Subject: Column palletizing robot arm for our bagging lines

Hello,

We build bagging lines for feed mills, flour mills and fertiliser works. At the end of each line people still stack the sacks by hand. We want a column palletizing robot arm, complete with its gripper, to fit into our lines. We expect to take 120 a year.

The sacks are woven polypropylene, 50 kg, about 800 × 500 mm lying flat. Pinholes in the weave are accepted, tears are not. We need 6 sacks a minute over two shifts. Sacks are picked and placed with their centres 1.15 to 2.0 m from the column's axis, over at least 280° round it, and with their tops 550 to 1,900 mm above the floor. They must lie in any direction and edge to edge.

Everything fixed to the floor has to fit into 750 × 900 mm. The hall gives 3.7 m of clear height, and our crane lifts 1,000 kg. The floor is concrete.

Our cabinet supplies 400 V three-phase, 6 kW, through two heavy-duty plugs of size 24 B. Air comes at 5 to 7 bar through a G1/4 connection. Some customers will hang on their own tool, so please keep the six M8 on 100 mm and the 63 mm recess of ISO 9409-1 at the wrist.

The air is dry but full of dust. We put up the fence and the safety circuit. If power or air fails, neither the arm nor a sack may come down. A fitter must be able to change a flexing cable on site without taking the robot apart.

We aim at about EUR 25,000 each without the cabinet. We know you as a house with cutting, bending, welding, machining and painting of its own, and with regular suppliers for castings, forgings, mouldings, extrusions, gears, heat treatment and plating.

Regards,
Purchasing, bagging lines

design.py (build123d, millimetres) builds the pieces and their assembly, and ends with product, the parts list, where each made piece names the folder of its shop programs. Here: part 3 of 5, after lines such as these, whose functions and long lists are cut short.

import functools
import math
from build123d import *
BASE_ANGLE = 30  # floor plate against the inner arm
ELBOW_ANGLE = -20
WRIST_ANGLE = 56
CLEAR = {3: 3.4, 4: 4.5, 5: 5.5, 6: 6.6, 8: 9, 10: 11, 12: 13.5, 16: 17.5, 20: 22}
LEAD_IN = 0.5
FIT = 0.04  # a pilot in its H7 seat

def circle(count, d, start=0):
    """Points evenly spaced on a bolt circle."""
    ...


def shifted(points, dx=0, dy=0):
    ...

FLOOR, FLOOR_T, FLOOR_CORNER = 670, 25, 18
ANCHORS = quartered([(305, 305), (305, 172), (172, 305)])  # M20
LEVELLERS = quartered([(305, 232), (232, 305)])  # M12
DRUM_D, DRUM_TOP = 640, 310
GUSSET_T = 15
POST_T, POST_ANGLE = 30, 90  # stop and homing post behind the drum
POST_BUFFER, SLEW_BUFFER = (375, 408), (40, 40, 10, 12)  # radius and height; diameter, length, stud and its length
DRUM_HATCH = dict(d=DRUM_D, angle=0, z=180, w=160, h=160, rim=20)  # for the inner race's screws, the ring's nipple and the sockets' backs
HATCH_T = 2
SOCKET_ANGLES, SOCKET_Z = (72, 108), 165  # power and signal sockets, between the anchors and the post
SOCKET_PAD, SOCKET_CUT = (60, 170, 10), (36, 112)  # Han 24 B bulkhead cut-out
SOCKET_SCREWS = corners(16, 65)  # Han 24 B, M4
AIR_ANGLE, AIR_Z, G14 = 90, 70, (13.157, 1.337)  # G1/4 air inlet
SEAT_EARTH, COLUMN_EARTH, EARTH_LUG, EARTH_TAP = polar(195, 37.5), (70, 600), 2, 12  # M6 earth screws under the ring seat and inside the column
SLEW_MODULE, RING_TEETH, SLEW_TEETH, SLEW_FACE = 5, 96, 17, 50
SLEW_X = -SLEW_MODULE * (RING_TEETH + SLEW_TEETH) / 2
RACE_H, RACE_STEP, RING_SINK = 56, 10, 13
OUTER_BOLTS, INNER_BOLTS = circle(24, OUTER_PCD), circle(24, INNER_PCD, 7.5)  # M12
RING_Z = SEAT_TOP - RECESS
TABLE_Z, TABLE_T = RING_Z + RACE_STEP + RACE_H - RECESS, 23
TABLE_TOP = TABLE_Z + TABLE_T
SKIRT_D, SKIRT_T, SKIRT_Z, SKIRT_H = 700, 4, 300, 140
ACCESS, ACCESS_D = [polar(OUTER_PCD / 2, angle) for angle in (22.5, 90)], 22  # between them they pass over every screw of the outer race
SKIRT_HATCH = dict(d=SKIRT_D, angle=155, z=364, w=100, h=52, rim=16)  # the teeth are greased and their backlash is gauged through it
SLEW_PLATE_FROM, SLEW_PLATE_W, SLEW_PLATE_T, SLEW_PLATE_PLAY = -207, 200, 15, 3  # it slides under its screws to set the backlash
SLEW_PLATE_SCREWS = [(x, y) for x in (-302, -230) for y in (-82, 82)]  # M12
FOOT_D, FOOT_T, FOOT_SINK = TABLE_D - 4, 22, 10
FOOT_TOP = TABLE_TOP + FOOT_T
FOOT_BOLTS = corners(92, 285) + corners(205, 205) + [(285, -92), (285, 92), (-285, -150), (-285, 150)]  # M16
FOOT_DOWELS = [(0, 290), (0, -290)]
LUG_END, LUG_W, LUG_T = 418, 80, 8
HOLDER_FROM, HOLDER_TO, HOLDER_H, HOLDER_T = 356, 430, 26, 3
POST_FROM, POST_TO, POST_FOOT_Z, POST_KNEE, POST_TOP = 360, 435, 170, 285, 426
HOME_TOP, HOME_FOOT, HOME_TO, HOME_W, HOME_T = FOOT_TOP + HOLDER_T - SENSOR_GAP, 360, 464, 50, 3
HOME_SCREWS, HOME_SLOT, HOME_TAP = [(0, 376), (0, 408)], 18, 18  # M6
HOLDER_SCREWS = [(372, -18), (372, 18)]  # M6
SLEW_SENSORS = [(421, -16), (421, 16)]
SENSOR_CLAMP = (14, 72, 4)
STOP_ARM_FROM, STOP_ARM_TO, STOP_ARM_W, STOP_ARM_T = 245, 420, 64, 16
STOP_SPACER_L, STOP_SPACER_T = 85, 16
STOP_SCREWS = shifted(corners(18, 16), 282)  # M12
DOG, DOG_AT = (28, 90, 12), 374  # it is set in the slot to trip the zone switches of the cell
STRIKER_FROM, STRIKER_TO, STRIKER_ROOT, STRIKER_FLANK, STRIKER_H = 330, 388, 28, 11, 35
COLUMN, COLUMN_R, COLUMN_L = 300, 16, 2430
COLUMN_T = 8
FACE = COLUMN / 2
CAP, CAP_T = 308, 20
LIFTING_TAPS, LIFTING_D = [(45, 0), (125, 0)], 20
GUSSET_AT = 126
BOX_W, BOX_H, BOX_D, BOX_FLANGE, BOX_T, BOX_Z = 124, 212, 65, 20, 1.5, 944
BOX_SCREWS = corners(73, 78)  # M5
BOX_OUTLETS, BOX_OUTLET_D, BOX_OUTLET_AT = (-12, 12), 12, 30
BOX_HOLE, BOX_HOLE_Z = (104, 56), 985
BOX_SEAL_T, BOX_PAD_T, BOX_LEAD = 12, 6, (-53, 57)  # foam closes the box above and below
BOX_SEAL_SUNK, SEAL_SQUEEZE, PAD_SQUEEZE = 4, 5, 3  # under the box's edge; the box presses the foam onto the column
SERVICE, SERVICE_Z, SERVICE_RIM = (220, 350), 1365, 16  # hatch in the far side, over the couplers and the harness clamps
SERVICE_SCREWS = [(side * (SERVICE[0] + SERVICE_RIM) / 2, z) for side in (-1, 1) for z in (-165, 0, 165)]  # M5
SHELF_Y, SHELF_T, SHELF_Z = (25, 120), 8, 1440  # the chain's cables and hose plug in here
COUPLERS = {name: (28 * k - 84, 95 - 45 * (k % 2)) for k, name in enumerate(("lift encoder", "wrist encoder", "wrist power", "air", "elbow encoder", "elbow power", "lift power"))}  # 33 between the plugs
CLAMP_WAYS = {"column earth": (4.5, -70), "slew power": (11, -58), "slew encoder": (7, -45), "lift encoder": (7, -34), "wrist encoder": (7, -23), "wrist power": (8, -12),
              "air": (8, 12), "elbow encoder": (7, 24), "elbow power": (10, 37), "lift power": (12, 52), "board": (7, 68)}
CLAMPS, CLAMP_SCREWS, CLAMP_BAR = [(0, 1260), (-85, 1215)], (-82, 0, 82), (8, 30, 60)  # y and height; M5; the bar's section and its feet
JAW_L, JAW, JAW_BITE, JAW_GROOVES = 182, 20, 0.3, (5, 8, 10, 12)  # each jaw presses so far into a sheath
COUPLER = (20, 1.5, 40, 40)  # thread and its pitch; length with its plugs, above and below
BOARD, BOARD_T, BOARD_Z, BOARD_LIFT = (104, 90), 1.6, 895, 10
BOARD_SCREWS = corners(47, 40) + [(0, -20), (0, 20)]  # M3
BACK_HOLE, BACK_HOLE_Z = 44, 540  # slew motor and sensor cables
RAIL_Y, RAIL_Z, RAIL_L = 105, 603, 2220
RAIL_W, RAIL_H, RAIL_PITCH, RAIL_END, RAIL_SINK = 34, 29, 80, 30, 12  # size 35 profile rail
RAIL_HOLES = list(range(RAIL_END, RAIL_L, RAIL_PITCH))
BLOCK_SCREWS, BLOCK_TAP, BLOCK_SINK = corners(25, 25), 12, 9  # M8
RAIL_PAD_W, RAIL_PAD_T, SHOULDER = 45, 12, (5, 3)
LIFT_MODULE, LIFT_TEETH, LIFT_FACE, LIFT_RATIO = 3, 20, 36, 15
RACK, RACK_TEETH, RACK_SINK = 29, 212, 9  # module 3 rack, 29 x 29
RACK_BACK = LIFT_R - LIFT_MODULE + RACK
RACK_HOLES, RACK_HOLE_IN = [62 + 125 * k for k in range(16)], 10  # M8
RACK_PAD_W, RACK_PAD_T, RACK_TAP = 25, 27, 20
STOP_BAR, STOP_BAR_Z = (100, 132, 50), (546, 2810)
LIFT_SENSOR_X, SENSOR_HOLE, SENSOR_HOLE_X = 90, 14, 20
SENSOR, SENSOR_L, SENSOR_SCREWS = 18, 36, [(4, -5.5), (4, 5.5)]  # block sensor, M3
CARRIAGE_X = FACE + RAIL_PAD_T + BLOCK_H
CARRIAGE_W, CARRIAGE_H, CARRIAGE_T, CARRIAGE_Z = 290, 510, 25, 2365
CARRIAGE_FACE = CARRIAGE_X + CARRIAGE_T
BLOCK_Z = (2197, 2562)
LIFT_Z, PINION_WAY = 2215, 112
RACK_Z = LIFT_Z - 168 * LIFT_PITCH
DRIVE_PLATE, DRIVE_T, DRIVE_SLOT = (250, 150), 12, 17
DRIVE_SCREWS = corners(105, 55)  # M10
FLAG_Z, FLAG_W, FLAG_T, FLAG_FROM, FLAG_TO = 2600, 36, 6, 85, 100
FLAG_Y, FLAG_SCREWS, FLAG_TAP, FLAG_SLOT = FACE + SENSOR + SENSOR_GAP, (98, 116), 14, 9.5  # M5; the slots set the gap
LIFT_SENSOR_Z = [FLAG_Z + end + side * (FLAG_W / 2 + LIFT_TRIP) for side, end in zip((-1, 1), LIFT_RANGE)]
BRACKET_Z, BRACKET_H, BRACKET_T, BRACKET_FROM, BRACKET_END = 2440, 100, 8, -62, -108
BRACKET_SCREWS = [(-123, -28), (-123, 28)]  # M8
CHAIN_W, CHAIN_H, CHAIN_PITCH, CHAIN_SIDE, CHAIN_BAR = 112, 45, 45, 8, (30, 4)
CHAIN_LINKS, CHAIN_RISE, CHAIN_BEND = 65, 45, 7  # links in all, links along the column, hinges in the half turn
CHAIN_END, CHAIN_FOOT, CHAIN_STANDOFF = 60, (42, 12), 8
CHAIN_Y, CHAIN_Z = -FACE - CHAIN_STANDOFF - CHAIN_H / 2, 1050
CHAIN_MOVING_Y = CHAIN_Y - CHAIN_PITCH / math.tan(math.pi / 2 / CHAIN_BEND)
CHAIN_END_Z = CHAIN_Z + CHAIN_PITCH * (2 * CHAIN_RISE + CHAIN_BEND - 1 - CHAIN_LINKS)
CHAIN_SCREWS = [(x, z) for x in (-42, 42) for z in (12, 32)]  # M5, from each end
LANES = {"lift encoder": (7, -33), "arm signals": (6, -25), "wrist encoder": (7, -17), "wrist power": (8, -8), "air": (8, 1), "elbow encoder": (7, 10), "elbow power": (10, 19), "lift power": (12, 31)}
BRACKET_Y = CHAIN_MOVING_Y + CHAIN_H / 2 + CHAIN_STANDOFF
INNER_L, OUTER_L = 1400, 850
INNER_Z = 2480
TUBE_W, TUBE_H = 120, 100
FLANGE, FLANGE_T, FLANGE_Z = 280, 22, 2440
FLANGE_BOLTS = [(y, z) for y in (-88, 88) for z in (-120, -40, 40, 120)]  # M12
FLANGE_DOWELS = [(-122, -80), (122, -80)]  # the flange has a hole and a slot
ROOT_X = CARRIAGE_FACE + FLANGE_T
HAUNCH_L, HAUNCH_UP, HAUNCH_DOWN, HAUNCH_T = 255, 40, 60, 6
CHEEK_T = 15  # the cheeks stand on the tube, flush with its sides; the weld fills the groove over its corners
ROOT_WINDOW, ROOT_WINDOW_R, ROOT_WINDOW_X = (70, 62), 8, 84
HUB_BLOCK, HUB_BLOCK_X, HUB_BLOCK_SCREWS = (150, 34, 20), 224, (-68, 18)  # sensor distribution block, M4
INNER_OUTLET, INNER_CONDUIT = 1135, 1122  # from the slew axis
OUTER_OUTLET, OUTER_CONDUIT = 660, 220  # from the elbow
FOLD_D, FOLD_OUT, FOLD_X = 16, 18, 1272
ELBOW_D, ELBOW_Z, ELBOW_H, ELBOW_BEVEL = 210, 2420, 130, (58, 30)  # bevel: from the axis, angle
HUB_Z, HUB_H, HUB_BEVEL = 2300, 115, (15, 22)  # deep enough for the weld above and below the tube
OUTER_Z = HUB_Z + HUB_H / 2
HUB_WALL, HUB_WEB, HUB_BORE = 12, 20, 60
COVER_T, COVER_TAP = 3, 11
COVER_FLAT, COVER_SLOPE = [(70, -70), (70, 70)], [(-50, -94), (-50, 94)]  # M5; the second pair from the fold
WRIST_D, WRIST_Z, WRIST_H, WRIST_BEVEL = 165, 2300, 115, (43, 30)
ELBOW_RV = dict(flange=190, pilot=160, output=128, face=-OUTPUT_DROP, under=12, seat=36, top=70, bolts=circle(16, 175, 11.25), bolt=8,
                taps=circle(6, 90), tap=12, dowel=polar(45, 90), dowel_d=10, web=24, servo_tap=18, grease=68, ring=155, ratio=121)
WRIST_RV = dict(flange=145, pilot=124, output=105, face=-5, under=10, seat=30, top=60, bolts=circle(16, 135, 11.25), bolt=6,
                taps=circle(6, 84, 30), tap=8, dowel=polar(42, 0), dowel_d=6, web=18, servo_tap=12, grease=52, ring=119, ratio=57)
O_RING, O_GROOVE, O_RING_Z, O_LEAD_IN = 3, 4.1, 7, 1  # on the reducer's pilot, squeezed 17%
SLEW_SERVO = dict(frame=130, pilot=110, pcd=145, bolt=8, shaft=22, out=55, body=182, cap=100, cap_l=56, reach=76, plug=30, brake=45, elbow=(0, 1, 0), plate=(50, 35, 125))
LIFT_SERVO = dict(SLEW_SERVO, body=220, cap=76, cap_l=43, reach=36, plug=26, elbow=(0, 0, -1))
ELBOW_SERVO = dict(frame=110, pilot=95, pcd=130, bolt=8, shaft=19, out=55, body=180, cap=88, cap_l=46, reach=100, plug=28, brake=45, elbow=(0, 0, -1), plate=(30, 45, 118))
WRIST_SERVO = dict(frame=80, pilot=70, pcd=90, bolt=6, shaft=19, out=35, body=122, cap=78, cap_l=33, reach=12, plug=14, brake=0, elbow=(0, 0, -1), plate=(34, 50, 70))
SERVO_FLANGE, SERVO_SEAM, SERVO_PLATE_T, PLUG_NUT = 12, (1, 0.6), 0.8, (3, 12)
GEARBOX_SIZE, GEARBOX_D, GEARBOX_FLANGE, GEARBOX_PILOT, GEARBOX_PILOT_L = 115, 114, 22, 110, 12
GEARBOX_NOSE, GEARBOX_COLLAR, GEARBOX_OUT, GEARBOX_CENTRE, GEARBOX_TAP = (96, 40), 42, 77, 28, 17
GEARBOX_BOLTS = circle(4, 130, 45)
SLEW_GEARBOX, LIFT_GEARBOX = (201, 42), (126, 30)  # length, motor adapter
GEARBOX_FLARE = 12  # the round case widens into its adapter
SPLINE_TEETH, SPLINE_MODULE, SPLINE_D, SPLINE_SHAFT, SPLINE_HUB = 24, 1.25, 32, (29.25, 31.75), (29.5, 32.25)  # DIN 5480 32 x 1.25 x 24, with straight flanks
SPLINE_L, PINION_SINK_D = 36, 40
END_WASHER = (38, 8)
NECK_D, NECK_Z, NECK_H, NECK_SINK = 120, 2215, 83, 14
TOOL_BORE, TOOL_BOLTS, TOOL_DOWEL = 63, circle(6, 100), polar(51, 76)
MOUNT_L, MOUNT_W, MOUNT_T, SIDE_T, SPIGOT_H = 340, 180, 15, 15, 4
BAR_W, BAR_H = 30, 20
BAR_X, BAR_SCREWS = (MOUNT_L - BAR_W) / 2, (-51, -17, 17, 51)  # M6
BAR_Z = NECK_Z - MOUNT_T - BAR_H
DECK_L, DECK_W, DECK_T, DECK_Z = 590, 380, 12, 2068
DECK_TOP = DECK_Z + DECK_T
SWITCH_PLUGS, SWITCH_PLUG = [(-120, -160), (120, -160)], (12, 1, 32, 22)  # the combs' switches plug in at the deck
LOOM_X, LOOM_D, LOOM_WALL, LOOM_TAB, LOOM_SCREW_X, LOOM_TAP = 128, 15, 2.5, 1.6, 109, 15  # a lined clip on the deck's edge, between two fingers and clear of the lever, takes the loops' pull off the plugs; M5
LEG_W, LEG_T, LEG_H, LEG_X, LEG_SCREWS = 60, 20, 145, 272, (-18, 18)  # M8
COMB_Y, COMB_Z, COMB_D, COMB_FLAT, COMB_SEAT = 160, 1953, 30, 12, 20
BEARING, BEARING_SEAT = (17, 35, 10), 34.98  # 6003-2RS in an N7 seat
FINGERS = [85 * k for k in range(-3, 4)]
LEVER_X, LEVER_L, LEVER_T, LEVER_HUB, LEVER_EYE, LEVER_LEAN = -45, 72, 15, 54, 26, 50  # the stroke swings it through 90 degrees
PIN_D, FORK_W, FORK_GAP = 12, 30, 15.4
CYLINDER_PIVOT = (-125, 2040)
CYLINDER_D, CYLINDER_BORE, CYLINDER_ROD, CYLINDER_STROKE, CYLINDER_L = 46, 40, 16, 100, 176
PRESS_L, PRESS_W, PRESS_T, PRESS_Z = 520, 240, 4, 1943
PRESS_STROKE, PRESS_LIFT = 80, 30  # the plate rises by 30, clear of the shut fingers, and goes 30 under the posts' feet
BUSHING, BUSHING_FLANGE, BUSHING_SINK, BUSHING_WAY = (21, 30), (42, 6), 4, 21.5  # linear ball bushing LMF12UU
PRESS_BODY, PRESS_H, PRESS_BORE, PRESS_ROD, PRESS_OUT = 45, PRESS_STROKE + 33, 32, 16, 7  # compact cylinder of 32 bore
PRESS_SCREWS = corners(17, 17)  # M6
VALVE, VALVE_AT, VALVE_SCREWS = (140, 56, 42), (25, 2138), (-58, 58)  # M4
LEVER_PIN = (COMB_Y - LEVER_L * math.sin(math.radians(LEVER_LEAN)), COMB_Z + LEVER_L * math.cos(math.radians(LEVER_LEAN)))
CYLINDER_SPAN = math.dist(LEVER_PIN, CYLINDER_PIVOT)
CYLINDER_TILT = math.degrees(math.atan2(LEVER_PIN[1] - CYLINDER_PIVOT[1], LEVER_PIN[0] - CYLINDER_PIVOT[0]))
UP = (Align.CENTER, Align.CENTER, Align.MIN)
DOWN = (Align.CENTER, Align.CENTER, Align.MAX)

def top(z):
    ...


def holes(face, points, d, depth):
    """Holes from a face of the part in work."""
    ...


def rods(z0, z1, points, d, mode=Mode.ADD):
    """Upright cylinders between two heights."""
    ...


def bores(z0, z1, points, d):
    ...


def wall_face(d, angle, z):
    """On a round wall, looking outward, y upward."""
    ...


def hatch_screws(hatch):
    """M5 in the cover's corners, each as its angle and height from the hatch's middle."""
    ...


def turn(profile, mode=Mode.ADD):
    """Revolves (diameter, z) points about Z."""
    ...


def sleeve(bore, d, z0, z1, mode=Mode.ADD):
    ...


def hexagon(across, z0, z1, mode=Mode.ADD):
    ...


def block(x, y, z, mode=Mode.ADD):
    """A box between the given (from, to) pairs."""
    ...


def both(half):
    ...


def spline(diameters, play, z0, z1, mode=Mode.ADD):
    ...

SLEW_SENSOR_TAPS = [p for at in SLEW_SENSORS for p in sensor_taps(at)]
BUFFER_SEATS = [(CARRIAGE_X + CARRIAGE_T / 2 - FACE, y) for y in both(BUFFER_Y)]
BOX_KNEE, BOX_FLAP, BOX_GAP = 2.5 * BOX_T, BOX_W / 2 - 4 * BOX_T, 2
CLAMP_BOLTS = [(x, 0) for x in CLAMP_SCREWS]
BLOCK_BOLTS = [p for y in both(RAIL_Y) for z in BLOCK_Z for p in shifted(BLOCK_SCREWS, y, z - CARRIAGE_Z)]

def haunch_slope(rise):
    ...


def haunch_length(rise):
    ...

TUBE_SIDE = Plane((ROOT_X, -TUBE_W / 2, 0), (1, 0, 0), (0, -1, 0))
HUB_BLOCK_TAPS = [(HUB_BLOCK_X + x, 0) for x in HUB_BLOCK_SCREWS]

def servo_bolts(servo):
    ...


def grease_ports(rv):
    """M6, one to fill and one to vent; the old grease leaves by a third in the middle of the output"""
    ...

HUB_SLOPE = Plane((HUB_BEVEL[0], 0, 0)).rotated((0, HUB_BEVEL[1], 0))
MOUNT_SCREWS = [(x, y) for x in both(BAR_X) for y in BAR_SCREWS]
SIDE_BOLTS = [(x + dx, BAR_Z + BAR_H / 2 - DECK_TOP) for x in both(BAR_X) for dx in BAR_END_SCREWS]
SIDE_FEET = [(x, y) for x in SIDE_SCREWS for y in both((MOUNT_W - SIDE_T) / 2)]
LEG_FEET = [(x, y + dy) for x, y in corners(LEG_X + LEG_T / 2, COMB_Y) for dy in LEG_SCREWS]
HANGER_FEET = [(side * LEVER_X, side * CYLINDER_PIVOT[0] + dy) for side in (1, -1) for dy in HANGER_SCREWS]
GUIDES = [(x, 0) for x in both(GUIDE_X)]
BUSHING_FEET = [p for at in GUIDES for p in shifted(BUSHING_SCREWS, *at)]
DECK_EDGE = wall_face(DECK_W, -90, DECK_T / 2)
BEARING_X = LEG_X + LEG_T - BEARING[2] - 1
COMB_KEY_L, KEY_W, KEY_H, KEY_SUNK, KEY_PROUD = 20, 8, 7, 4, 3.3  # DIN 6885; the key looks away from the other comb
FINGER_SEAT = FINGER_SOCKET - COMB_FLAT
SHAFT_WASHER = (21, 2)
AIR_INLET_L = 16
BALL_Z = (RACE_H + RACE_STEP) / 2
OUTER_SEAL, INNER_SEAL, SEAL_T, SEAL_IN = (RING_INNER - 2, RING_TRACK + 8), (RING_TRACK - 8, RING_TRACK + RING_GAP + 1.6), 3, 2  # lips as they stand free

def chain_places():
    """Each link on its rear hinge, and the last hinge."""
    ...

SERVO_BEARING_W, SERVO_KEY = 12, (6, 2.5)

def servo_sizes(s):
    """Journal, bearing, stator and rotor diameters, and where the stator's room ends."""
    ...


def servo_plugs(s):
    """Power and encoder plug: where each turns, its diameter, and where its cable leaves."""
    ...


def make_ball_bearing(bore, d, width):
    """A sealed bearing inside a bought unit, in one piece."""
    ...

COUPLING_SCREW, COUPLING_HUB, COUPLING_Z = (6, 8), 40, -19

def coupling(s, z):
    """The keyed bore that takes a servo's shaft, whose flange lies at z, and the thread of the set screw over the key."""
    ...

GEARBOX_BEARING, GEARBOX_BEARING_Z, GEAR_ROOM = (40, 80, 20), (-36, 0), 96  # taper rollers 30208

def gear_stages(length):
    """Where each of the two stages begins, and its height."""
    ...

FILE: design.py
def make_gearbox_case(length, adapter, square=False):
    s, pilot, floor = SLEW_SERVO, GEARBOX_PILOT - FIT, gear_stages(length)[0][0] - 1
    (journal, bearing, _), (nose, reach), step, neck = GEARBOX_BEARING, GEARBOX_NOSE, -GEARBOX_PILOT_L, length - adapter
    seams = [point for z in (0.3 * length, 0.65 * length) for point in ((GEARBOX_D, z - 1), (GEARBOX_D - 2, z), (GEARBOX_D, z + 1))] * (not square)
    flare = [(GEARBOX_D - 2, neck)] if square else [(GEARBOX_D, neck - GEARBOX_FLARE), (s["frame"] - 1, neck)]
    with BuildPart() as piece:
        turn([(0, -reach), (nose - 2, -reach), (nose, 1 - reach), (nose, step), (pilot - 1, step), (pilot, step + LEAD_IN), (pilot, 0), (GEARBOX_D - 2, 0), (GEARBOX_D - 2, GEARBOX_FLANGE),
              *[(GEARBOX_D, GEARBOX_FLANGE)] * (not square), *seams, *flare, (0, neck)])
        for size, z0, z1 in [(GEARBOX_SIZE, 0, GEARBOX_FLANGE), (s["frame"], neck, length)] + [(GEARBOX_D, GEARBOX_FLANGE + 1, neck - 1)] * square:
            with BuildSketch(top(z0)) as outline:
                Rectangle(size, size)
                chamfer(outline.vertices(), 8)
            extrude(amount=z1 - z0)
        turn([(0, -reach), (journal + 0.5, -reach), (journal + 0.5, GEARBOX_BEARING_Z[0]), (bearing, GEARBOX_BEARING_Z[0]), (bearing, floor), (GEAR_ROOM, floor), (GEAR_ROOM, length - 58),
              (36.2, length - 58), (36.2, length - 44), (70, length - 44), (70, length - 5), (s["pilot"], length - 5), (s["pilot"], length), (0, length)], Mode.SUBTRACT)
        bores(0, GEARBOX_TAP, GEARBOX_BOLTS, 8)
        bores(length - 20, length, servo_bolts(s), 8)
        holes(Plane((-s["frame"] / 2, 0, length + COUPLING_Z), z_dir=(-1, 0, 0)), [(0, 0)], 10, s["frame"] / 2)
    return piece.part

def make_gearbox_output(length):
    """Shaft, carriers and planets in one, without teeth"""
    (stages, high), journal = gear_stages(length), GEARBOX_BEARING[0]
    with BuildPart() as piece:
        turn([(0, -GEARBOX_COLLAR), (journal, -GEARBOX_COLLAR), (journal, stages[0]), (20, stages[0]), (20, stages[1]), (0, stages[1])])
        spline(SPLINE_SHAFT, FIT, -GEARBOX_OUT, -GEARBOX_COLLAR)
        for z in stages:
            rods(z, z + 0.3 * high, [(0, 0)], GEAR_ROOM - 8)
            rods(z + 0.3 * high, z + 0.92 * high, circle(3, 58.5), 36.5)
        bores(-GEARBOX_OUT, GEARBOX_CENTRE - GEARBOX_OUT, [(0, 0)], 12)
    return piece.part


def make_gearbox_input(length):
    stages, high = gear_stages(length)
    with BuildPart() as piece:
        sun = stages[1] + 0.35 * high
        turn([(0, sun), (21, sun), (21, length - 60), (36, length - 60), (36, length - 30), (COUPLING_HUB + 4, length - 30), (COUPLING_HUB + 4, length - 8), (0, length - 8)])
        coupling(SLEW_SERVO, length)
    return piece.part


# ---------------------------------------------------------------- bought: cycloidal reducers, at their place in the housing
def rv_levels(rv):
    """Lower bearing, two discs, upper bearing and spur gears, each as (from, to)."""
    high = rv["top"] - rv["face"]
    return [(rv["face"] + a * high, rv["face"] + b * high) for a, b in ((0.36, 0.47), (0.48, 0.6), (0.61, 0.73), (0.74, 0.85), (0.88, 1))]


def rv_cranks(rv):
    return circle(4, 0.55 * rv["output"], 45)


def make_reducer_case(rv):
    bore, pilot, skirt = rv["output"] + 2, rv["pilot"] - FIT, rv["output"] + 16
    with BuildPart() as piece:
        turn([(bore, 2), (skirt, 2), (skirt, rv["under"]), (rv["flange"], rv["under"]), (rv["flange"], rv["seat"]), (pilot, rv["seat"]), (pilot, rv["seat"] + 13), (pilot - 1, rv["seat"] + 14),
              (pilot - 7, rv["seat"] + 14), (pilot - 7, rv_levels(rv)[3][1]), (bore, rv_levels(rv)[3][1])])
        sleeve(bore, bore + 8, 2, 9, Mode.SUBTRACT)
        sleeve(rv["ring"], rv["pilot"], *[rv["seat"] + O_RING_Z + z for z in both(O_GROOVE / 2)], Mode.SUBTRACT)
        bores(rv["under"], rv["seat"], rv["bolts"], CLEAR[rv["bolt"]])
    return piece.part


def make_reducer_seal(rv):
    with BuildPart() as piece:
        d = rv["output"]
        turn([(d - 1.4, 2), (d + 10, 2), (d + 10, 9), (d + 7, 9), (d + 7, 5), (d + 3, 5), (d + 3, 8), (d - 1.4, 8)])
    return piece.part


def make_o_ring(rv):
    with BuildPart() as piece:
        Torus((rv["ring"] + O_RING) / 2, O_RING / 2)
    return piece.part


def rv_tap(rv):
    return 1.5 * rv["tap"] + 5


def make_reducer_output(rv):
    """Output flange, crankshafts with their spur gears, posts and hold flange in one"""
    lower, _, _, upper, gears = rv_levels(rv)
    d, journal, cranks = rv["output"] - FIT, rv["output"] - 18, rv_cranks(rv)
    with BuildPart() as piece:
        turn([(0, rv["face"]), (d - 1, rv["face"]), (d, rv["face"] + LEAD_IN), (d, lower[0]), (journal, lower[0]), (journal, lower[1]), (0, lower[1])])
        rods(lower[1], upper[0], cranks, 0.18 * d)
        rods(*upper, [(0, 0)], journal)
        rods(upper[1], gears[0], cranks[::2], 0.12 * d)
        rods(*gears, cranks[::2], 0.55 * rv["output"] - 19)
        bores(rv["face"], rv["face"] + rv_tap(rv), rv["taps"], rv["tap"])
        bores(rv["face"], rv["face"] + 14, [rv["dowel"]], rv["dowel_d"])
        bores(rv["face"], lower[1], [(0, 0)], 6)
    return piece.part


def make_reducer_disc(rv):
    z0, z1 = rv_levels(rv)[1]
    with BuildPart() as piece:
        with BuildSketch(), Locations((0.9, 0)):
            Circle(rv["output"] / 2 - 0.2)
            with PolarLocations(rv["output"] / 2 + 0.5, 39):
                Circle(0.024 * rv["output"], mode=Mode.SUBTRACT)
            Circle(12, mode=Mode.SUBTRACT)
        extrude(amount=z1 - z0)
        bores(0, z1 - z0, rv_cranks(rv), 0.18 * rv["output"])
    return piece.part


def make_reducer_bearing(rv):
    z0, z1 = rv_levels(rv)[0]
    return make_ball_bearing(rv["output"] - 18, rv["output"] + 2, z1 - z0)


def make_reducer_input(rv, servo, height):
    with BuildPart() as piece:
        gears = rv_levels(rv)[4]
        turn([(0, gears[0]), (18, gears[0]), (18, gears[1] + 1), (30, gears[1] + 1), (30, height - 28), (COUPLING_HUB, height - 28), (COUPLING_HUB, height - 8), (0, height - 8)])
        coupling(servo, height)
    return piece.part


# ---------------------------------------------------------------- bought: pneumatics
BARREL_FROM, PISTON, PISTON_AT, CLEVIS_L = 19, 12, 34, 48
CYLINDER_PORTS, PORT_OUT = (26, 156), CYLINDER_D / 2 + 12
PORT_ELBOW = (PORT_OUT - 6, 0, CYLINDER_PORTS[1] - 14)  # the front hose leaves toward the rear
PORT_ELBOW_BORE = 3
END_LOCK = (18, 8)  # a sprung pin catches the rod at the end of its stroke, and air on the front port draws it; diameter and height of its cap


def air_ways(ports, mouths, x):
    """From each port inward, and along the axis into the bore."""
    for z, mouth in zip(ports, mouths):
        holes(Plane((mouth, 0, z), z_dir=(1, 0, 0)), [(0, 0)], 4, mouth - x + 3)
    bores(*ports, [(x, 0)], 3)


def make_cylinder_barrel():
    """Along z from its rear pin, which lies on x."""
    nose, top_end = CYLINDER_L - 10, PISTON_AT + PISTON + CYLINDER_STROKE
    with BuildPart() as piece:
        turn([(0, BARREL_FROM), (CYLINDER_D, BARREL_FROM), (CYLINDER_D, PISTON_AT), (CYLINDER_D - 3, PISTON_AT), (CYLINDER_D - 3, top_end), (CYLINDER_D, top_end), (CYLINDER_D, nose), (26, nose), (26, CYLINDER_L), (0, CYLINDER_L)])
        with BuildSketch(Plane.YZ):
            Circle(13)
            Rectangle(26, BARREL_FROM, align=(Align.CENTER, Align.MIN))
            Circle(PIN_D / 2, mode=Mode.SUBTRACT)
        extrude(amount=LEVER_T / 2, both=True)
        with Locations(Plane((-CYLINDER_D / 2 - END_LOCK[1], 0, CYLINDER_PORTS[1]), z_dir=(1, 0, 0))):
            Cylinder(END_LOCK[0] / 2, 2 * END_LOCK[1], align=UP)
        rods(PORT_ELBOW[2], CYLINDER_PORTS[1], [PORT_ELBOW[:2]], 10)
        with Locations(*[Plane((PORT_OUT, 0, z), z_dir=(1, 0, 0)) for z in CYLINDER_PORTS]):
            Cylinder(6, 15, align=DOWN)
        bores(PISTON_AT, top_end, [(0, 0)], CYLINDER_BORE)
        bores(top_end, CYLINDER_L, [(0, 0)], CYLINDER_ROD + 0.1)
        air_ways(CYLINDER_PORTS, (PORT_OUT, PORT_ELBOW[0] + PORT_ELBOW_BORE), 14)
        bores(PORT_ELBOW[2], CYLINDER_PORTS[1], [PORT_ELBOW[:2]], PORT_ELBOW_BORE)
    return piece.part


REED_Z, REED_L, REED = 118, 26, 7
BAND_R, BAND_W, BAND_SLIT, BAND_LUG = (CYLINDER_D - 3) / 2, 10, 1.5, 5
BAND_SCREW = (-BAND_R - 5, -BAND_LUG, REED_Z + REED_L / 2)


def make_reed_switch():
    """On its band, where the piston stands when the comb is shut; its lead leaves toward the rear."""
    r, band = BAND_R, (BAND_SCREW[2] - BAND_W / 2, BAND_SCREW[2] + BAND_W / 2)
    with BuildPart() as piece:
        block((-r - 9, 1 - r), both(BAND_LUG), band)
        rods(*band, [(0, 0)], 2 * r + 2)
        bores(*band, [(0, 0)], 2 * r)
        block((-r - 9, 0), both(BAND_SLIT / 2), band, Mode.SUBTRACT)
        holes(Plane(BAND_SCREW, z_dir=(0, -1, 0)), [(0, 0)], 3, 2 * BAND_LUG)
        holes(Plane(BAND_SCREW, z_dir=(0, -1, 0)), [(0, 0)], CLEAR[3], BAND_LUG)
        block(both(REED / 2), (r, r + REED), (REED_Z, REED_Z + REED_L))
    return piece.part


def make_cylinder_rod():
    root = CYLINDER_SPAN - CLEVIS_L
    with BuildPart() as piece:
        rods(PISTON_AT, PISTON_AT + PISTON, [(0, 0)], CYLINDER_BORE - 0.1)
        rods(PISTON_AT, root, [(0, 0)], CYLINDER_ROD)
        hexagon(19, root - 6, root)
        block(both(FORK_W / 2), both(12), (root, CYLINDER_SPAN + 13))
        block(both(FORK_GAP / 2), both(12), (CYLINDER_SPAN - 38, CYLINDER_SPAN + 13), Mode.SUBTRACT)
        holes(Plane((FORK_W / 2, 0, CYLINDER_SPAN), z_dir=(1, 0, 0)), [(0, 0)], PIN_D, FORK_W)
    return piece.part


CLIP_Z = -FORK_W - 0.2


def make_clevis_pin():
    d = PIN_D - 0.05
    with BuildPart() as piece:
        turn([(0, 3), (18, 3), (18, 0), (d, 0), (d, CLIP_Z), (9, CLIP_Z), (9, CLIP_Z - 1.15), (d, CLIP_Z - 1.15), (d, CLIP_Z - 3), (d - 2, CLIP_Z - 4), (0, CLIP_Z - 4)])
    return piece.part


def make_clip():
    """DIN 6799, size 9."""
    with BuildPart() as piece:
        sleeve(9, 18.5, 0, 1.1)
        block((0, 10), both(3.8), (0, 1.1), Mode.SUBTRACT)
    return piece.part


PRESS_PORTS, PRESS_PISTON, PRESS_TAP, PRESS_ROD_TAP = (10, PRESS_H - 7.5), (PRESS_H - 18, PRESS_H - 10), 10, 13
PRESS_PORT_OUT = PRESS_BODY / 2 + 14


def make_press_barrel():
    with BuildPart() as piece:
        with BuildSketch():
            RectangleRounded(PRESS_BODY, PRESS_BODY, 4)
        extrude(amount=PRESS_H)
        with Locations(*[Plane((PRESS_PORT_OUT, 0, z), z_dir=(1, 0, 0)) for z in PRESS_PORTS]):
            Cylinder(7, 14, align=DOWN)
        bores(PRESS_PISTON[0] - PRESS_STROKE, PRESS_PISTON[1], [(0, 0)], PRESS_BORE)
        bores(0, PRESS_PISTON[0], [(0, 0)], PRESS_ROD + 0.1)
        bores(0, PRESS_TAP, PRESS_SCREWS, 6)
        air_ways(PRESS_PORTS, (PRESS_PORT_OUT, PRESS_PORT_OUT), 12)
    return piece.part


def make_press_rod():
    with BuildPart() as piece:
        rods(*PRESS_PISTON, [(0, 0)], PRESS_BORE - 0.1)
        rods(-PRESS_OUT, PRESS_PISTON[0], [(0, 0)], PRESS_ROD)
        bores(-PRESS_OUT, PRESS_ROD_TAP - PRESS_OUT, [(0, 0)], 8)
        for side in (-1, 1):  # spanner flats
            block(both(PRESS_ROD), (side * 7, side * PRESS_ROD), (-PRESS_OUT, -1), Mode.SUBTRACT)
    return piece.part


VALVE_OUTLETS, VALVE_INLETS, FITTING_L = [(-14, 20), (-14, 32), (14, 20), (14, 32)], (-22, 22, -40), 10


def make_valve():
    """Two 5/2 valves on one block: two outlets for a comb at each end and two for the press at one, air inlet and a plug for each valve on its face, their regulators above, two silencers below."""
    length, high, deep = VALVE
    with BuildPart() as piece:
        block(both(length / 2), both(high / 2), (0, deep))
        chamfer(piece.edges().filter_by(Axis.X), 4)
        block(both(length / 2), both(1), (deep - 2, deep), Mode.SUBTRACT)
        with Locations(*[Plane((side * length / 2, y, z), z_dir=(side, 0, 0)) for side, count in ((-1, 2), (1, 4)) for y, z in VALVE_OUTLETS[:count]]):
            Cylinder(5, FITTING_L, align=UP)
        rods(deep - 2, deep + FITTING_L, [(x, 0) for x in VALVE_INLETS], 14)
        with Locations(*[Plane((x, high / 2, deep / 2), z_dir=(0, 1, 0)) for x in both(13)]):
            Cylinder(10, 22, align=UP)
        with Locations(*[Plane((x, -high / 2, deep / 2), z_dir=(0, -1, 0)) for x in both(35)]):
            Cylinder(6, 18, align=UP)
        bores(0, deep, [(x, 0) for x in VALVE_SCREWS], CLEAR[4])
        bores(deep - 10, deep, [(x, 0) for x in VALVE_SCREWS], 8)
    return piece.part


# ---------------------------------------------------------------- frames
def frame(origin, x, z):
    return Location(Plane(origin, x, z))


def radial(angle, r, z):
    return Location(wall_face(2 * r, angle, z))


def upright(t):
    """Stands a plate of thickness t on edge, along x."""
    return Pos(0, t / 2) * Rot(90, 0, 0)


def spots(place, points, z=0, flip=False):
    """Places at points of a frame; flipped ones look down its z."""
    return [place * Pos(x, y, z) * Rot(180 * flip, 0, 0) for x, y in points]


HERE, X, Y, Z = Location(), Vector(1, 0, 0), Vector(0, 1, 0), Vector(0, 0, 1)
BASE = Rot(0, 0, BASE_ANGLE)
POST_FOOT = BASE * Rot(0, 0, POST_ANGLE)
POST_AT = POST_FOOT * upright(POST_T)
SLEW_BUFFERS = spots(POST_AT, [POST_BUFFER], POST_T) + spots(POST_AT, [POST_BUFFER], 0, True)
HOME_AT = POST_FOOT * radial(0, POST_TO + HOME_T, 0)
HATCHES = ((BASE, DRUM_HATCH), (HERE, SKIRT_HATCH))
COVERS = [place * Rot(0, 0, hatch["angle"]) * Pos(0, 0, hatch["z"]) for place, hatch in HATCHES]
PADS = [BASE * radial(angle, DRUM_D / 2, SOCKET_Z) for angle in SOCKET_ANGLES]
AIR_AT = BASE * radial(AIR_ANGLE, DRUM_D / 2, AIR_Z)
REAR = Rot(0, 0, 180) * Pos(0, 0, FOOT_TOP)
SLEW_BOX = Pos(SLEW_X, 0, TABLE_TOP + SLEW_PLATE_T)
SLEW_MOTOR = SLEW_BOX * Pos(0, 0, SLEW_GEARBOX[0])
NEAR, FAR, BACK = (radial(angle, FACE, 0) for angle in (-90, 90, 180))
RAILS = [frame((FACE + RAIL_PAD_T, y, RAIL_Z), Z, X) for y in both(RAIL_Y)]
RACK_AT = frame((FACE + RACK_PAD_T, RACK_BACK, RACK_Z), Z, X)
STOP_BARS = [Pos(FACE, 0, STOP_BAR_Z[0] + STOP_BAR[2]), Pos(FACE, 0, STOP_BAR_Z[1]) * Rot(180, 0, 0)]
SERVICE_AT = FAR * Pos(0, SERVICE_Z)
JAWS = [frame((0, y, z), X, Y) for y, z in CLAMPS]
BOX_AT, BOARD_AT = NEAR * Pos(0, BOX_Z), NEAR * Pos(0, BOARD_Z, BOARD_LIFT)
LIFT_SENSORS = [FAR * Pos(-LIFT_SENSOR_X, z) * Rot(0, 0, 180) for z in LIFT_SENSOR_Z]
EARTHS = [BASE * Pos(*SEAT_EARTH, DRUM_TOP) * Rot(180, 0, 0) * Rot(0, 0, -120), FAR * Pos(*COLUMN_EARTH, -COLUMN_T) * Rot(180, 0, 0) * Rot(0, 0, -90)]
SENSORS = spots(REAR, SLEW_SENSORS, HOLDER_T) + LIFT_SENSORS
CARRIAGE_AT = frame((CARRIAGE_X, 0, CARRIAGE_Z), Y, X)
DRIVE_AT = frame((CARRIAGE_FACE, 0, LIFT_Z), Y, X)
LIFT_BOX = DRIVE_AT * Pos(0, 0, DRIVE_T)
LIFT_MOTOR = LIFT_BOX * Pos(0, 0, LIFT_GEARBOX[0])
FLANGE_AT = frame((CARRIAGE_FACE, 0, FLANGE_Z), Y, X)
ARM_SIDE = Pos(0, 0, INNER_Z) * Location(TUBE_SIDE)
ELBOW = Pos(INNER_L, 0, ELBOW_Z)
ELBOW_MOTOR = ELBOW * Pos(0, 0, ELBOW_H)
OUTER = Pos(INNER_L, 0) * Rot(0, 0, ELBOW_ANGLE)
ELBOW_OUT, HUB = OUTER * Pos(0, 0, ELBOW_Z), OUTER * Pos(0, 0, HUB_Z)
WRIST = OUTER * Pos(OUTER_L, 0, WRIST_Z)
WRIST_MOTOR = WRIST * Pos(0, 0, WRIST_H)
GRIPPER = OUTER * Pos(OUTER_L, 0) * Rot(0, 0, WRIST_ANGLE)
WRIST_OUT = GRIPPER * Pos(0, 0, WRIST_Z)
HALVES = [GRIPPER, GRIPPER * Rot(0, 0, 180)]
COMBS = [half * frame((0, COMB_Y, COMB_Z), Z, X) for half in HALVES]
LEVERS = [half * frame((LEVER_X - LEVER_T / 2, COMB_Y, COMB_Z), Y, X) for half in HALVES]
LEGS = [half * frame((side * LEG_X, COMB_Y, COMB_Z), Y * side, X * side) for half in HALVES for side in (1, -1)]
CYLINDERS = [half * Pos(LEVER_X, *CYLINDER_PIVOT) * Rot(CYLINDER_TILT - 90, 0, 180) for half in HALVES]
PINS = [half * frame((LEVER_X - FORK_W / 2, *at), Y, -X) for half in HALVES for at in (CYLINDER_PIVOT, LEVER_PIN)]
PRESS_AT = GRIPPER * Pos(0, 0, DECK_TOP)
SIDES = [half * frame((0, SIDE_T - MOUNT_W / 2, DECK_TOP), X, -Y) for half in HALVES]
VALVE_PLACE = GRIPPER * frame((VALVE_AT[0], -MOUNT_W / 2, VALVE_AT[1]), X, -Y)
LOOM_AT = GRIPPER * Pos(0, 0, DECK_Z) * Location(DECK_EDGE)
PINION_END = -GEARBOX_COLLAR - SPLINE_L - END_WASHER[1]
BOXES = [SLEW_BOX, LIFT_BOX]
HAUNCHES = [frame((ROOT_X, 0, INNER_Z + side * (TUBE_H / 2 + haunch_length(rise) * math.sin(slope))), (math.cos(slope), 0, -side * math.sin(slope)), (math.sin(slope), 0, side * math.cos(slope)))
            for side, rise in ((1, HAUNCH_UP), (-1, HAUNCH_DOWN)) for slope in [haunch_slope(rise)]]
LINKS = chain_places()
LYING_LINKS, HANGING_FROM = 28, 53  # the first never leave the column, the last never reach the bend


def servo_places(name, at, s):
    room = servo_sizes(s)[4]
    parts = {f"{name} {part}": [at] for part in ["servo case", "stator", "rotor", "encoder"] + ["brake"] * bool(s["brake"])}
    return {**parts, f"{name} rotor bearing": [at * Pos(0, 0, z) for z in (4, room + 4)], f"{name} servo screw": spots(at, servo_bolts(s), SERVO_FLANGE)}


def gearbox_places(name, at, face, plate):
    parts = {f"{name} gearbox {part}": [at] for part in ("case", "output", "input")}
    return {**parts, f"{name} gearbox bearing": [at * Pos(0, 0, z) for z in GEARBOX_BEARING_Z], f"{name} pinion": [at * Pos(0, 0, -GEARBOX_COLLAR - face)],
            f"{name} gearbox screw": spots(at, GEARBOX_BOLTS, -plate, True)}


def couplers(*lanes):
    return spots(HERE, [COUPLERS[lane] for lane in lanes], SHELF_Z)


def reducer_places(name, at, out, rv):
    lower, first, second, upper, _ = rv_levels(rv)
    return {f"{name} reducer case": [at], f"{name} reducer seal": [at], f"{name} reducer input": [at], f"{name} reducer output": [out],
            f"{name} reducer bearing": [at * Pos(0, 0, z) for z, _ in (lower, upper)], f"{name} reducer disc": [out * Pos(0, 0, first[0]), out * Pos(0, 0, second[0]) * Rot(0, 0, 180)],
            f"{name} reducer O-ring": [at * Pos(0, 0, rv["seat"] + O_RING_Z)], f"{name} reducer screw": spots(at, rv["bolts"], rv["under"], True)}


PLACES = {
    "Floor plate": [BASE],
    "Anchor screw": spots(BASE, ANCHORS, FLOOR_T),
    "Levelling screw": spots(BASE, LEVELLERS, 45),
    "Drum": [BASE * Pos(0, 0, FLOOR_T)],
    "Base gusset": [BASE * Rot(0, 0, 45 + 90 * k) * Pos(DRUM_D / 2, 0, FLOOR_T) * upright(GUSSET_T) for k in range(4)],
    "Ring seat": [BASE * Pos(0, 0, DRUM_TOP)],
    "Stop post": [POST_AT],
    "Home flag": [POST_FOOT],
    "Home flag washer": spots(HOME_AT, HOME_SCREWS),
    "Home flag screw": spots(HOME_AT, HOME_SCREWS, 1.6),
    "Drum cover": COVERS[:1],
    "Skirt cover": COVERS[1:],
    "Column cover": [SERVICE_AT],
    "Hatch screw": [cover * radial(angle, hatch["d"] / 2 + HATCH_T, z) for cover, (_, hatch) in zip(COVERS, HATCHES) for angle, z in hatch_screws(hatch)]
    + spots(SERVICE_AT, SERVICE_SCREWS, HATCH_T),
    "Socket pad": PADS,
    "Power socket": [PADS[0] * Pos(0, 0, SOCKET_PAD[2])],
    "Signal socket": [PADS[1] * Pos(0, 0, SOCKET_PAD[2])],
    "Socket screw": [p for pad in PADS for p in spots(pad, SOCKET_SCREWS, SOCKET_PAD[2] + 4)],
    "Air inlet": [AIR_AT],
    "Earth lug": EARTHS,
    "Earth screw": [at * Pos(0, 0, EARTH_LUG) for at in EARTHS],
    "Slew buffer": SLEW_BUFFERS,
    "Slew buffer plate": SLEW_BUFFERS,
    "Outer race": [BASE * Pos(0, 0, RING_Z)],
    "Ring balls": [Pos(0, 0, RING_Z + BALL_Z)],
    "Inner race": [Pos(0, 0, RING_Z + RACE_STEP)],
    "Outer race seal": [Pos(0, 0, RING_Z + RACE_H - SEAL_IN - SEAL_T)],
    "Inner race seal": [Pos(0, 0, RING_Z + RACE_STEP + SEAL_IN)],
    "Outer race screw": spots(BASE, OUTER_BOLTS, RING_Z + RACE_H - RING_SINK),
    "Inner race screw": spots(HERE, INNER_BOLTS, RING_Z + RACE_STEP, True),
    "Turntable": [Pos(0, 0, TABLE_Z)],
    "Skirt": [Pos(0, 0, SKIRT_Z)],
    "Skirt lip": [Pos(0, 0, SKIRT_Z)],
    "Sensor lug": [REAR * Pos(0, 0, -LUG_T)],
    "Sensor holder": [REAR],
    "Holder screw": spots(REAR, HOLDER_SCREWS, HOLDER_T),
    "Limit sensor": SENSORS,
    "Sensor clamp": [REAR * Pos(0, 0, HOLDER_T + SENSOR)],
    "Sensor clamp screw": spots(REAR, SLEW_SENSOR_TAPS, HOLDER_T + SENSOR + SENSOR_CLAMP[2]),
    "Sensor screw": [p for at in LIFT_SENSORS for p in spots(at, SENSOR_SCREWS, SENSOR)],
    "Stop spacer": [Pos(0, 0, FOOT_TOP)],
    "Stop arm": [Pos(0, 0, FOOT_TOP + STOP_SPACER_T)],
    "Stop arm screw": spots(HERE, STOP_SCREWS, FOOT_TOP + STOP_SPACER_T + STOP_ARM_T),
    "Striker": [Pos(0, 0, FOOT_TOP - STRIKER_H)],
    "Zone dog": [Pos(DOG_AT, 0, FOOT_TOP + STOP_SPACER_T)],
    "Dog washer": [Pos(DOG_AT, 0, FOOT_TOP + STOP_SPACER_T + STOP_ARM_T)],
    "Dog screw": [Pos(DOG_AT, 0, FOOT_TOP + STOP_SPACER_T + STOP_ARM_T + 2.5)],
    "Slew plate": [Pos(0, 0, TABLE_TOP)],
    "Slew plate washer": spots(HERE, SLEW_PLATE_SCREWS, TABLE_TOP + SLEW_PLATE_T),
    "Slew plate screw": spots(HERE, SLEW_PLATE_SCREWS, TABLE_TOP + SLEW_PLATE_T + 2.5),
    **gearbox_places("Slew", SLEW_BOX, SLEW_FACE, SLEW_PLATE_T),
    **servo_places("Slew", SLEW_MOTOR, SLEW_SERVO),
    "Coupling screw": [at * frame((-s["shaft"] / 2 - SERVO_KEY[1] - COUPLING_SCREW[1], 0, COUPLING_Z), Z, -X)
                       for at, s in ((SLEW_MOTOR, SLEW_SERVO), (LIFT_MOTOR, LIFT_SERVO), (ELBOW_MOTOR, ELBOW_SERVO), (WRIST_MOTOR, WRIST_SERVO))],
    "End washer": [at * Pos(0, 0, PINION_END) for at in BOXES],
    "Pinion screw": [p for at in BOXES for p in spots(at, [(0, 0)], PINION_END, True)],
    "Column foot": [Pos(0, 0, TABLE_TOP)],
    "Foot screw": spots(HERE, FOOT_BOLTS, FOOT_TOP - FOOT_SINK),
    "Access plug": spots(HERE, ACCESS, FOOT_TOP),
    "Foot dowel": spots(HERE, FOOT_DOWELS, TABLE_TOP - 15),
    "Column": [Pos(0, 0, FOOT_TOP)],
    "Column cap": [Pos(0, 0, FOOT_TOP + COLUMN_L)],
    "Cap plug": spots(HERE, LIFTING_TAPS, FOOT_TOP + COLUMN_L + CAP_T),
    "Tall gusset": [Rot(0, 0, angle) * Pos(FACE, y, FOOT_TOP) * upright(GUSSET_T) for angle in (90, 180, 270) for y in both(GUSSET_AT)],
    "Low gusset": [Pos(FACE, y, FOOT_TOP) * upright(GUSSET_T) for y in both(GUSSET_AT)],
    "Rail pad": [at * Pos(0, 0, -RAIL_PAD_T) for at in RAILS],
    "Rack pad": [RACK_AT * Pos(0, 0, -RACK_PAD_T)],
    "Stop bar": STOP_BARS,
    "Lift buffer": [p for at in STOP_BARS for p in spots(at, BUFFER_SEATS)],
    "Rail": RAILS,
    "Rail screw": [p for at in RAILS for p in spots(at, [(x, 0) for x in RAIL_HOLES], RAIL_H - RAIL_SINK)],
    "Guide block": [at * Pos(z - RAIL_Z, 0) for z in BLOCK_Z for at in RAILS],
    "Rack": [RACK_AT],
    "Rack screw": spots(RACK_AT, [(x, RACK_HOLE_IN) for x in RACK_HOLES], RACK - RACK_SINK),
    "Edge guard": [NEAR * Pos(0, BOX_HOLE_Z)],
    "Back grommet": [BACK * Pos(0, BACK_HOLE_Z)],
    "Sensor grommet": [FAR * Pos(-SENSOR_HOLE_X, LIFT_SENSOR_Z[1])],
    "Box grommet": spots(BOX_AT * frame((0, -BOX_H / 2, 0), X, -Y), [(x, BOX_OUTLET_AT) for x in BOX_OUTLETS]),
    "Board spacer": spots(BOARD_AT, BOARD_SCREWS, -BOARD_LIFT),
    "Sensor board": [BOARD_AT],
    "Board screw": spots(BOARD_AT, BOARD_SCREWS, BOARD_T),
    "Junction box": [BOX_AT],
    "Box screw": spots(BOX_AT, BOX_SCREWS, BOX_T),
    "Box seal": [BOX_AT * Pos(0, BOX_H / 2 - BOX_SEAL_SUNK)],
    "Box pad": [BOX_AT * Pos(0, BOX_KNEE + BOX_PAD_T - BOX_H / 2)],
    "Coupler shelf": [Pos(0, 0, SHELF_Z - SHELF_T)],
    "Clamp bar": [at * Pos(0, 0, -JAW) for at in JAWS],
    "Clamp jaw": JAWS + [at * Rot(180, 0, 0) for at in JAWS],
    "Clamp washer": [p for at in JAWS for p in spots(at, CLAMP_BOLTS, JAW)],
    "Clamp screw": [p for at in JAWS for p in spots(at, CLAMP_BOLTS, JAW + 1)],
    "Motor coupler": couplers("lift power", "elbow power", "wrist power"),
    "Encoder coupler": couplers("lift encoder", "elbow encoder", "wrist encoder"),
    "Air coupler": couplers("air"),
    "Chain fixed end": [Pos(0, CHAIN_Y, CHAIN_Z)],
    "Chain link": LINKS[:-1],
    "Chain moving end": [Pos(0, CHAIN_MOVING_Y, CHAIN_END_Z)],
    "Fixed end screw": spots(NEAR, shifted(CHAIN_SCREWS, 0, CHAIN_Z), CHAIN_FOOT[1]),
    "Moving end screw": spots(NEAR, shifted(CHAIN_SCREWS, 0, CHAIN_END_Z), CHAIN_FOOT[1] - BRACKET_Y - FACE),
    "Carriage": [CARRIAGE_AT],
    "Block screw": spots(CARRIAGE_AT, BLOCK_BOLTS, CARRIAGE_T - BLOCK_SINK),
    "Drive plate": [DRIVE_AT],
    "Drive plate washer": spots(DRIVE_AT, DRIVE_SCREWS, DRIVE_T),
    "Drive plate screw": spots(DRIVE_AT, DRIVE_SCREWS, DRIVE_T + 2),
    **gearbox_places("Lift", LIFT_BOX, LIFT_FACE, DRIVE_T),

    **servo_places("Lift", LIFT_MOTOR, LIFT_SERVO),
    "Limit flag": [Pos(0, 0, FLAG_Z)],
    "Flag screw": spots(CARRIAGE_AT, [(y, FLAG_Z - CARRIAGE_Z) for y in FLAG_SCREWS], CARRIAGE_T + FLAG_T),
    "Chain bracket": [Pos(0, 0, BRACKET_Z)],
    "Bracket screw": spots(FLANGE_AT, shifted(BRACKET_SCREWS, 0, BRACKET_Z - FLANGE_Z), FLANGE_T + BRACKET_T),
    "Arm flange": [FLANGE_AT],
    "Arm screw": spots(FLANGE_AT, FLANGE_BOLTS, FLANGE_T),
    "Arm dowel": spots(FLANGE_AT, FLANGE_DOWELS, -15),
    "Inner tube": [Pos(0, 0, INNER_Z)],
    "Upper cheek": [frame((ROOT_X, y, INNER_Z + TUBE_H / 2), X, -Y) for y in (CHEEK_T - TUBE_W / 2, TUBE_W / 2)],
    "Lower cheek": [frame((ROOT_X, y, INNER_Z - TUBE_H / 2), X, Y) for y in (-TUBE_W / 2, TUBE_W / 2 - CHEEK_T)],
    "Upper haunch": HAUNCHES[:1],
    "Lower haunch": HAUNCHES[1:],
    "Window guard": [ARM_SIDE * Pos(ROOT_WINDOW_X, 0)],
    "Distribution block": [ARM_SIDE * Pos(HUB_BLOCK_X, 0)],
    "Distribution screw": spots(ARM_SIDE, HUB_BLOCK_TAPS, HUB_BLOCK[2]),
    "Arm grommet": [Pos(INNER_OUTLET, 0, INNER_Z + TUBE_H / 2)],
    "Arm gland": [OUTER * Pos(OUTER_OUTLET, 0, OUTER_Z + TUBE_H / 2)],
    "Conduit fitting": spots(HERE, [(INNER_CONDUIT, 0)], INNER_Z - TUBE_H / 2, True) + spots(OUTER, [(OUTER_CONDUIT, 0)], OUTER_Z - TUBE_H / 2, True),
    "Fold stop": [Pos(FOLD_X, 0, INNER_Z + TUBE_H / 2)],
    "Elbow housing": [ELBOW],
    **reducer_places("Elbow", ELBOW, ELBOW_OUT, ELBOW_RV),
    **servo_places("Elbow", ELBOW_MOTOR, ELBOW_SERVO),
    "Elbow hub": [HUB],
    "Hub plate": [HUB * Pos(0, 0, HUB_H - HUB_WEB)],
    "Hub screw": spots(HUB, ELBOW_RV["taps"], HUB_H - HUB_WEB, True),
    "Hub dowel": spots(ELBOW_OUT, [ELBOW_RV["dowel"]], ELBOW_RV["face"] - 12),
    "Hub cover": [HUB],
    "Cover screw": spots(HUB, COVER_FLAT, -COVER_T, True) + spots(HUB * Location(HUB_SLOPE), COVER_SLOPE, -COVER_T, True),
    "Outer tube": [OUTER * Pos(0, 0, OUTER_Z)],
    "Fold lug": [OUTER * Pos(0, 0, OUTER_Z + TUBE_H / 2)],
    "Wrist housing": [WRIST],
    **reducer_places("Wrist", WRIST, WRIST_OUT, WRIST_RV),
    **servo_places("Wrist", WRIST_MOTOR, WRIST_SERVO),
    "Grease plug": spots(ELBOW_MOTOR, grease_ports(ELBOW_RV)) + spots(WRIST_MOTOR, grease_ports(WRIST_RV))
    + spots(ELBOW_OUT, [(0, 0)], ELBOW_RV["face"], True) + spots(WRIST_OUT, [(0, 0)], WRIST_RV["face"], True),
    "Neck": [GRIPPER * Pos(0, 0, NECK_Z)],
    "Neck screw": spots(GRIPPER, WRIST_RV["taps"], NECK_Z + NECK_SINK, True),
    "Neck dowel": spots(WRIST_OUT, [WRIST_RV["dowel"]], WRIST_RV["face"] - 10) + spots(GRIPPER, [TOOL_DOWEL], NECK_Z - 10),
    "Mount plate": [GRIPPER * Pos(0, 0, NECK_Z)],
    "Tool screw": spots(GRIPPER, TOOL_BOLTS, NECK_Z - MOUNT_T, True),
    "Mount screw": spots(GRIPPER, MOUNT_SCREWS, NECK_Z),
    "Mount dowel": [half * Pos(BAR_X, 0, BAR_Z + BAR_H - 10) for half in HALVES],
    "Cross bar": [half * Pos(BAR_X, 0, BAR_Z) for half in HALVES],
    "Side plate": SIDES[:1],
    "Far side plate": SIDES[1:],
    "Side screw": [p for at in SIDES for p in spots(at, SIDE_BOLTS, SIDE_T)],
    "Deck": [GRIPPER * Pos(0, 0, DECK_Z)],
    "Deck screw": spots(GRIPPER, SIDE_FEET, DECK_Z, True),
    "Switch coupler": spots(GRIPPER, SWITCH_PLUGS, DECK_TOP),
    "Loom clip": [LOOM_AT],
    "Loom screw": [LOOM_AT * Pos(LOOM_SCREW_X, 0, LOOM_TAB)],
    "Press screw": spots(GRIPPER, PRESS_SCREWS, DECK_Z, True),
    "Guide bushing": spots(GRIPPER, GUIDES, DECK_TOP),
    "Bushing screw": spots(GRIPPER, BUSHING_FEET, DECK_TOP + BUSHING_FLANGE[1] - BUSHING_SINK),
    "Bearing post": LEGS,
    "Post screw": spots(GRIPPER, LEG_FEET, DECK_TOP),
    "Comb bearing outer ring": [at * Pos(0, 0, BEARING_X - LEG_X) for at in LEGS],
    "Comb bearing inner ring": [at * Pos(0, 0, BEARING_X - LEG_X) for at in LEGS],
    "Shaft washer": [at * Pos(0, 0, BEARING_X - LEG_X + BEARING[2]) for at in LEGS],
    "Shaft screw": [at * Pos(0, 0, BEARING_X - LEG_X + BEARING[2] + SHAFT_WASHER[1]) for at in LEGS],
    "Comb shaft": COMBS,
    "Finger": [half * Pos(x, COMB_Y, COMB_Z + FINGER_SEAT) for half in HALVES for x in FINGERS],
    "Finger nut": [half * Pos(x, COMB_Y, COMB_Z + COMB_FLAT) for half in HALVES for x in FINGERS],
    "Lever": LEVERS,
    "Lever key": [half * frame((LEVER_X, COMB_Y + COMB_D / 2 - KEY_SUNK, COMB_Z), X, Y) for half in HALVES],
    "Lever set screw": [half * frame((LEVER_X, COMB_Y + COMB_D / 2 - KEY_SUNK + KEY_H + 10, COMB_Z), X, Y) for half in HALVES],
    "Hanger": [half * Pos(LEVER_X, *CYLINDER_PIVOT) for half in HALVES],
    "Hanger screw": spots(GRIPPER, HANGER_FEET, DECK_TOP),
    "Comb cylinder": CYLINDERS,
    "Comb cylinder rod": CYLINDERS,
    "Reed switch": CYLINDERS,
    "Band screw": [at * frame(BAND_SCREW, X, -Y) for at in CYLINDERS],
    "Clevis pin": PINS,
    "Pin clip": [at * Pos(0, 0, CLIP_Z - 1.125) for at in PINS],
    "Press cylinder": [PRESS_AT],
    "Press cylinder rod": [PRESS_AT * Pos(0, 0, -PRESS_LIFT)],
    "Pillar": [GRIPPER * Pos(0, 0, PRESS_Z + PRESS_T)],
    "Guide rod": spots(GRIPPER, GUIDES, PRESS_Z + PRESS_T),
    "Press plate": [GRIPPER * Pos(0, 0, PRESS_Z)],
    "Press plate screw": spots(GRIPPER, [(0, 0)], PRESS_Z, True),
    "Guide rod screw": spots(GRIPPER, GUIDES, PRESS_Z, True),
    "Valve block": [VALVE_PLACE],
    "Valve screw": spots(VALVE_PLACE, [(x, 0) for x in VALVE_SCREWS], VALVE[2] - 10),
}


def placed(name, piece):
    return [place * piece for place in PLACES[name]]


def every(*names):
    """All copies of the pieces named; a name with its number stands for itself."""
    return [copy for name in names for copy in ([f"{name}-{k + 1}" for k in range(len(PLACES[name]))] if name in PLACES else [name])]


def some(name, first, last):
    return [f"{name}-{k}" for k in range(first, last + 1)]


def at(place, *point):
    return (place * Pos(*point)).position


def way(place, *direction):
    return at(place, *direction) - place.position


# ---------------------------------------------------------------- cables and hoses
def on(body, *points, place=HERE):
    return [(body, at(place, *p)) for p in points]


def station(body, point, heading):
    return [body, [round(c, 1) for c in point], [round(c, 4) for c in heading]]


def cable(d, route, finish="black rubber", sweep=3.3):
    """A cable through the corners of route, each rounded to sweep diameters; a sweep of None hangs it freely through them."""
    points = [p for _, p in route]
    ways = [(b - a).normalized() for a, b in zip(points, points[1:])]
    through = [(*route[0], ways[0])]
    for k in range(1, len(route) - 1):
        (body, p), before, after = route[k], ways[k - 1], ways[k]
        turned = math.radians(before.get_angle(after))
        room = [(points[k + side] - p).length * (0.95 if k + side in (0, len(route) - 1) else 0.5) for side in (-1, 1)]
        back = min(*room, max(d, (sweep * d if sweep else 1e4) * math.tan(turned / 2)))
        if turned > 0.02:
            through += [(body, p - before * back, before), (body, p + after * back, after)]
        else:
            through.append((body, p, before))
    through.append((*route[-1], ways[-1]))
    kept = [t for t, following in zip(through, through[1:] + [None]) if following is None or (following[1] - t[1]).length > 1]
    return {"d": d, "finish": finish, "through": [station(*s) for s in kept]}


def joined(*parts):
    """One cable from stretches that follow each other."""
    return {**parts[0], "through": parts[0]["through"] + [point for part in parts[1:] for point in part["through"][1:]]}


def from_base(source, x, y):
    """From a socket or the air inlet to the slew axis, and up through the ring with room to twist."""
    place, across, high = source
    depth = -AIR_INLET_L if place is AIR_AT else 4
    start, out = at(place, across, high, depth), at(place, across, high, depth - 90)
    return [("base", start), ("base", out), *on("base", (x, y, start.Z), (x, y, DRUM_TOP - 10))]


def clamped(k, line, *heights):
    """Points of a line on its way through clamp k, so far above the jaws' middle."""
    y, z = CLAMPS[k]
    return on("column", *[(CLAMP_WAYS[line][1], y, z + high) for high in heights])


def twisting(line, source, above):
    """The stretch that twists with the slew, and on through the first clamp."""
    return from_base(source, CLAMP_WAYS[line][1], 0) + clamped(0, line, -JAW, above)


def looped(line, source):
    """Up through the first clamp, over, and down through the second."""
    rise = 55
    return twisting(line, source, rise) + clamped(1, line, CLAMPS[0][1] - CLAMPS[1][1] + rise, -2 * JAW)


def to_shelf(lane, source):
    x, y = COUPLERS[lane]
    plug = SHELF_Z - COUPLER[3]
    return cable(LANES[lane][0], twisting(lane, source, 35) + on("column", (x, y, plug - 25), (x, y, plug)))


def link_body(k):
    return "column" if k < LYING_LINKS else f"chain link {min(k, HANGING_FROM) + 1}"


def up_chain(lane, feed):
    """From the junction box up the chain, over its bend and down to the carriage."""
    d, x = LANES[lane]
    end = on("carriage", (x, CHAIN_MOVING_Y, CHAIN_END_Z))
    run = cable(d, feed + on("column", (x, CHAIN_Y, CHAIN_Z + CHAIN_END)))
    run["through"] += [station(link_body(k), at(LINKS[k], x, 0, CHAIN_PITCH / 2), way(LINKS[k], 0, 0, 1)) for k in range(LYING_LINKS - 1, CHAIN_LINKS, 2)] + [station(*end[0], -Z)]
    return run, end


def fed(lane):
    """From its coupler down through the second clamp, out by the column's wall and the junction box, and up the chain."""
    (x, y), across, z, (down, clamp) = COUPLERS[lane], LANES[lane][1], BOX_HOLE_Z + 6, CLAMPS[1]
    plug = SHELF_Z + COUPLER[2]
    arch = plug + 10 + y / 2
    over = on("column", (x, y, plug), (x, y, arch)) + clamped(1, lane, arch - clamp, -2 * JAW)
    return up_chain(lane, over + on("column", (across, down, z + 85), (across, down, z), (across, CHAIN_Y, z)))


def plug_end(body, place, s, k, lead):
    end = servo_plugs(s)[k][2]
    return on(body, end + Vector(s["elbow"]) * lead, end, place=place)


def into_arm(lane, start, y, z):
    """From the chain in a sag to the window in the arm's root, and into the tube."""
    d, x = LANES[lane]
    window = ROOT_X + ROOT_WINDOW_X
    sag = on("carriage", (x, CHAIN_MOVING_Y, 2385 + x / 3), (150 + x / 2, -310, 2310 + z), (315 + x / 3, -205, 2350 + z), (window + y, -150, INNER_Z + z), (window + y, -90, INNER_Z + z))
    return cable(d, start + sag, sweep=None), on("carriage", (window + y, -90, INNER_Z + z), (window + y, -y, INNER_Z + z), (700, -y, INNER_Z + z))
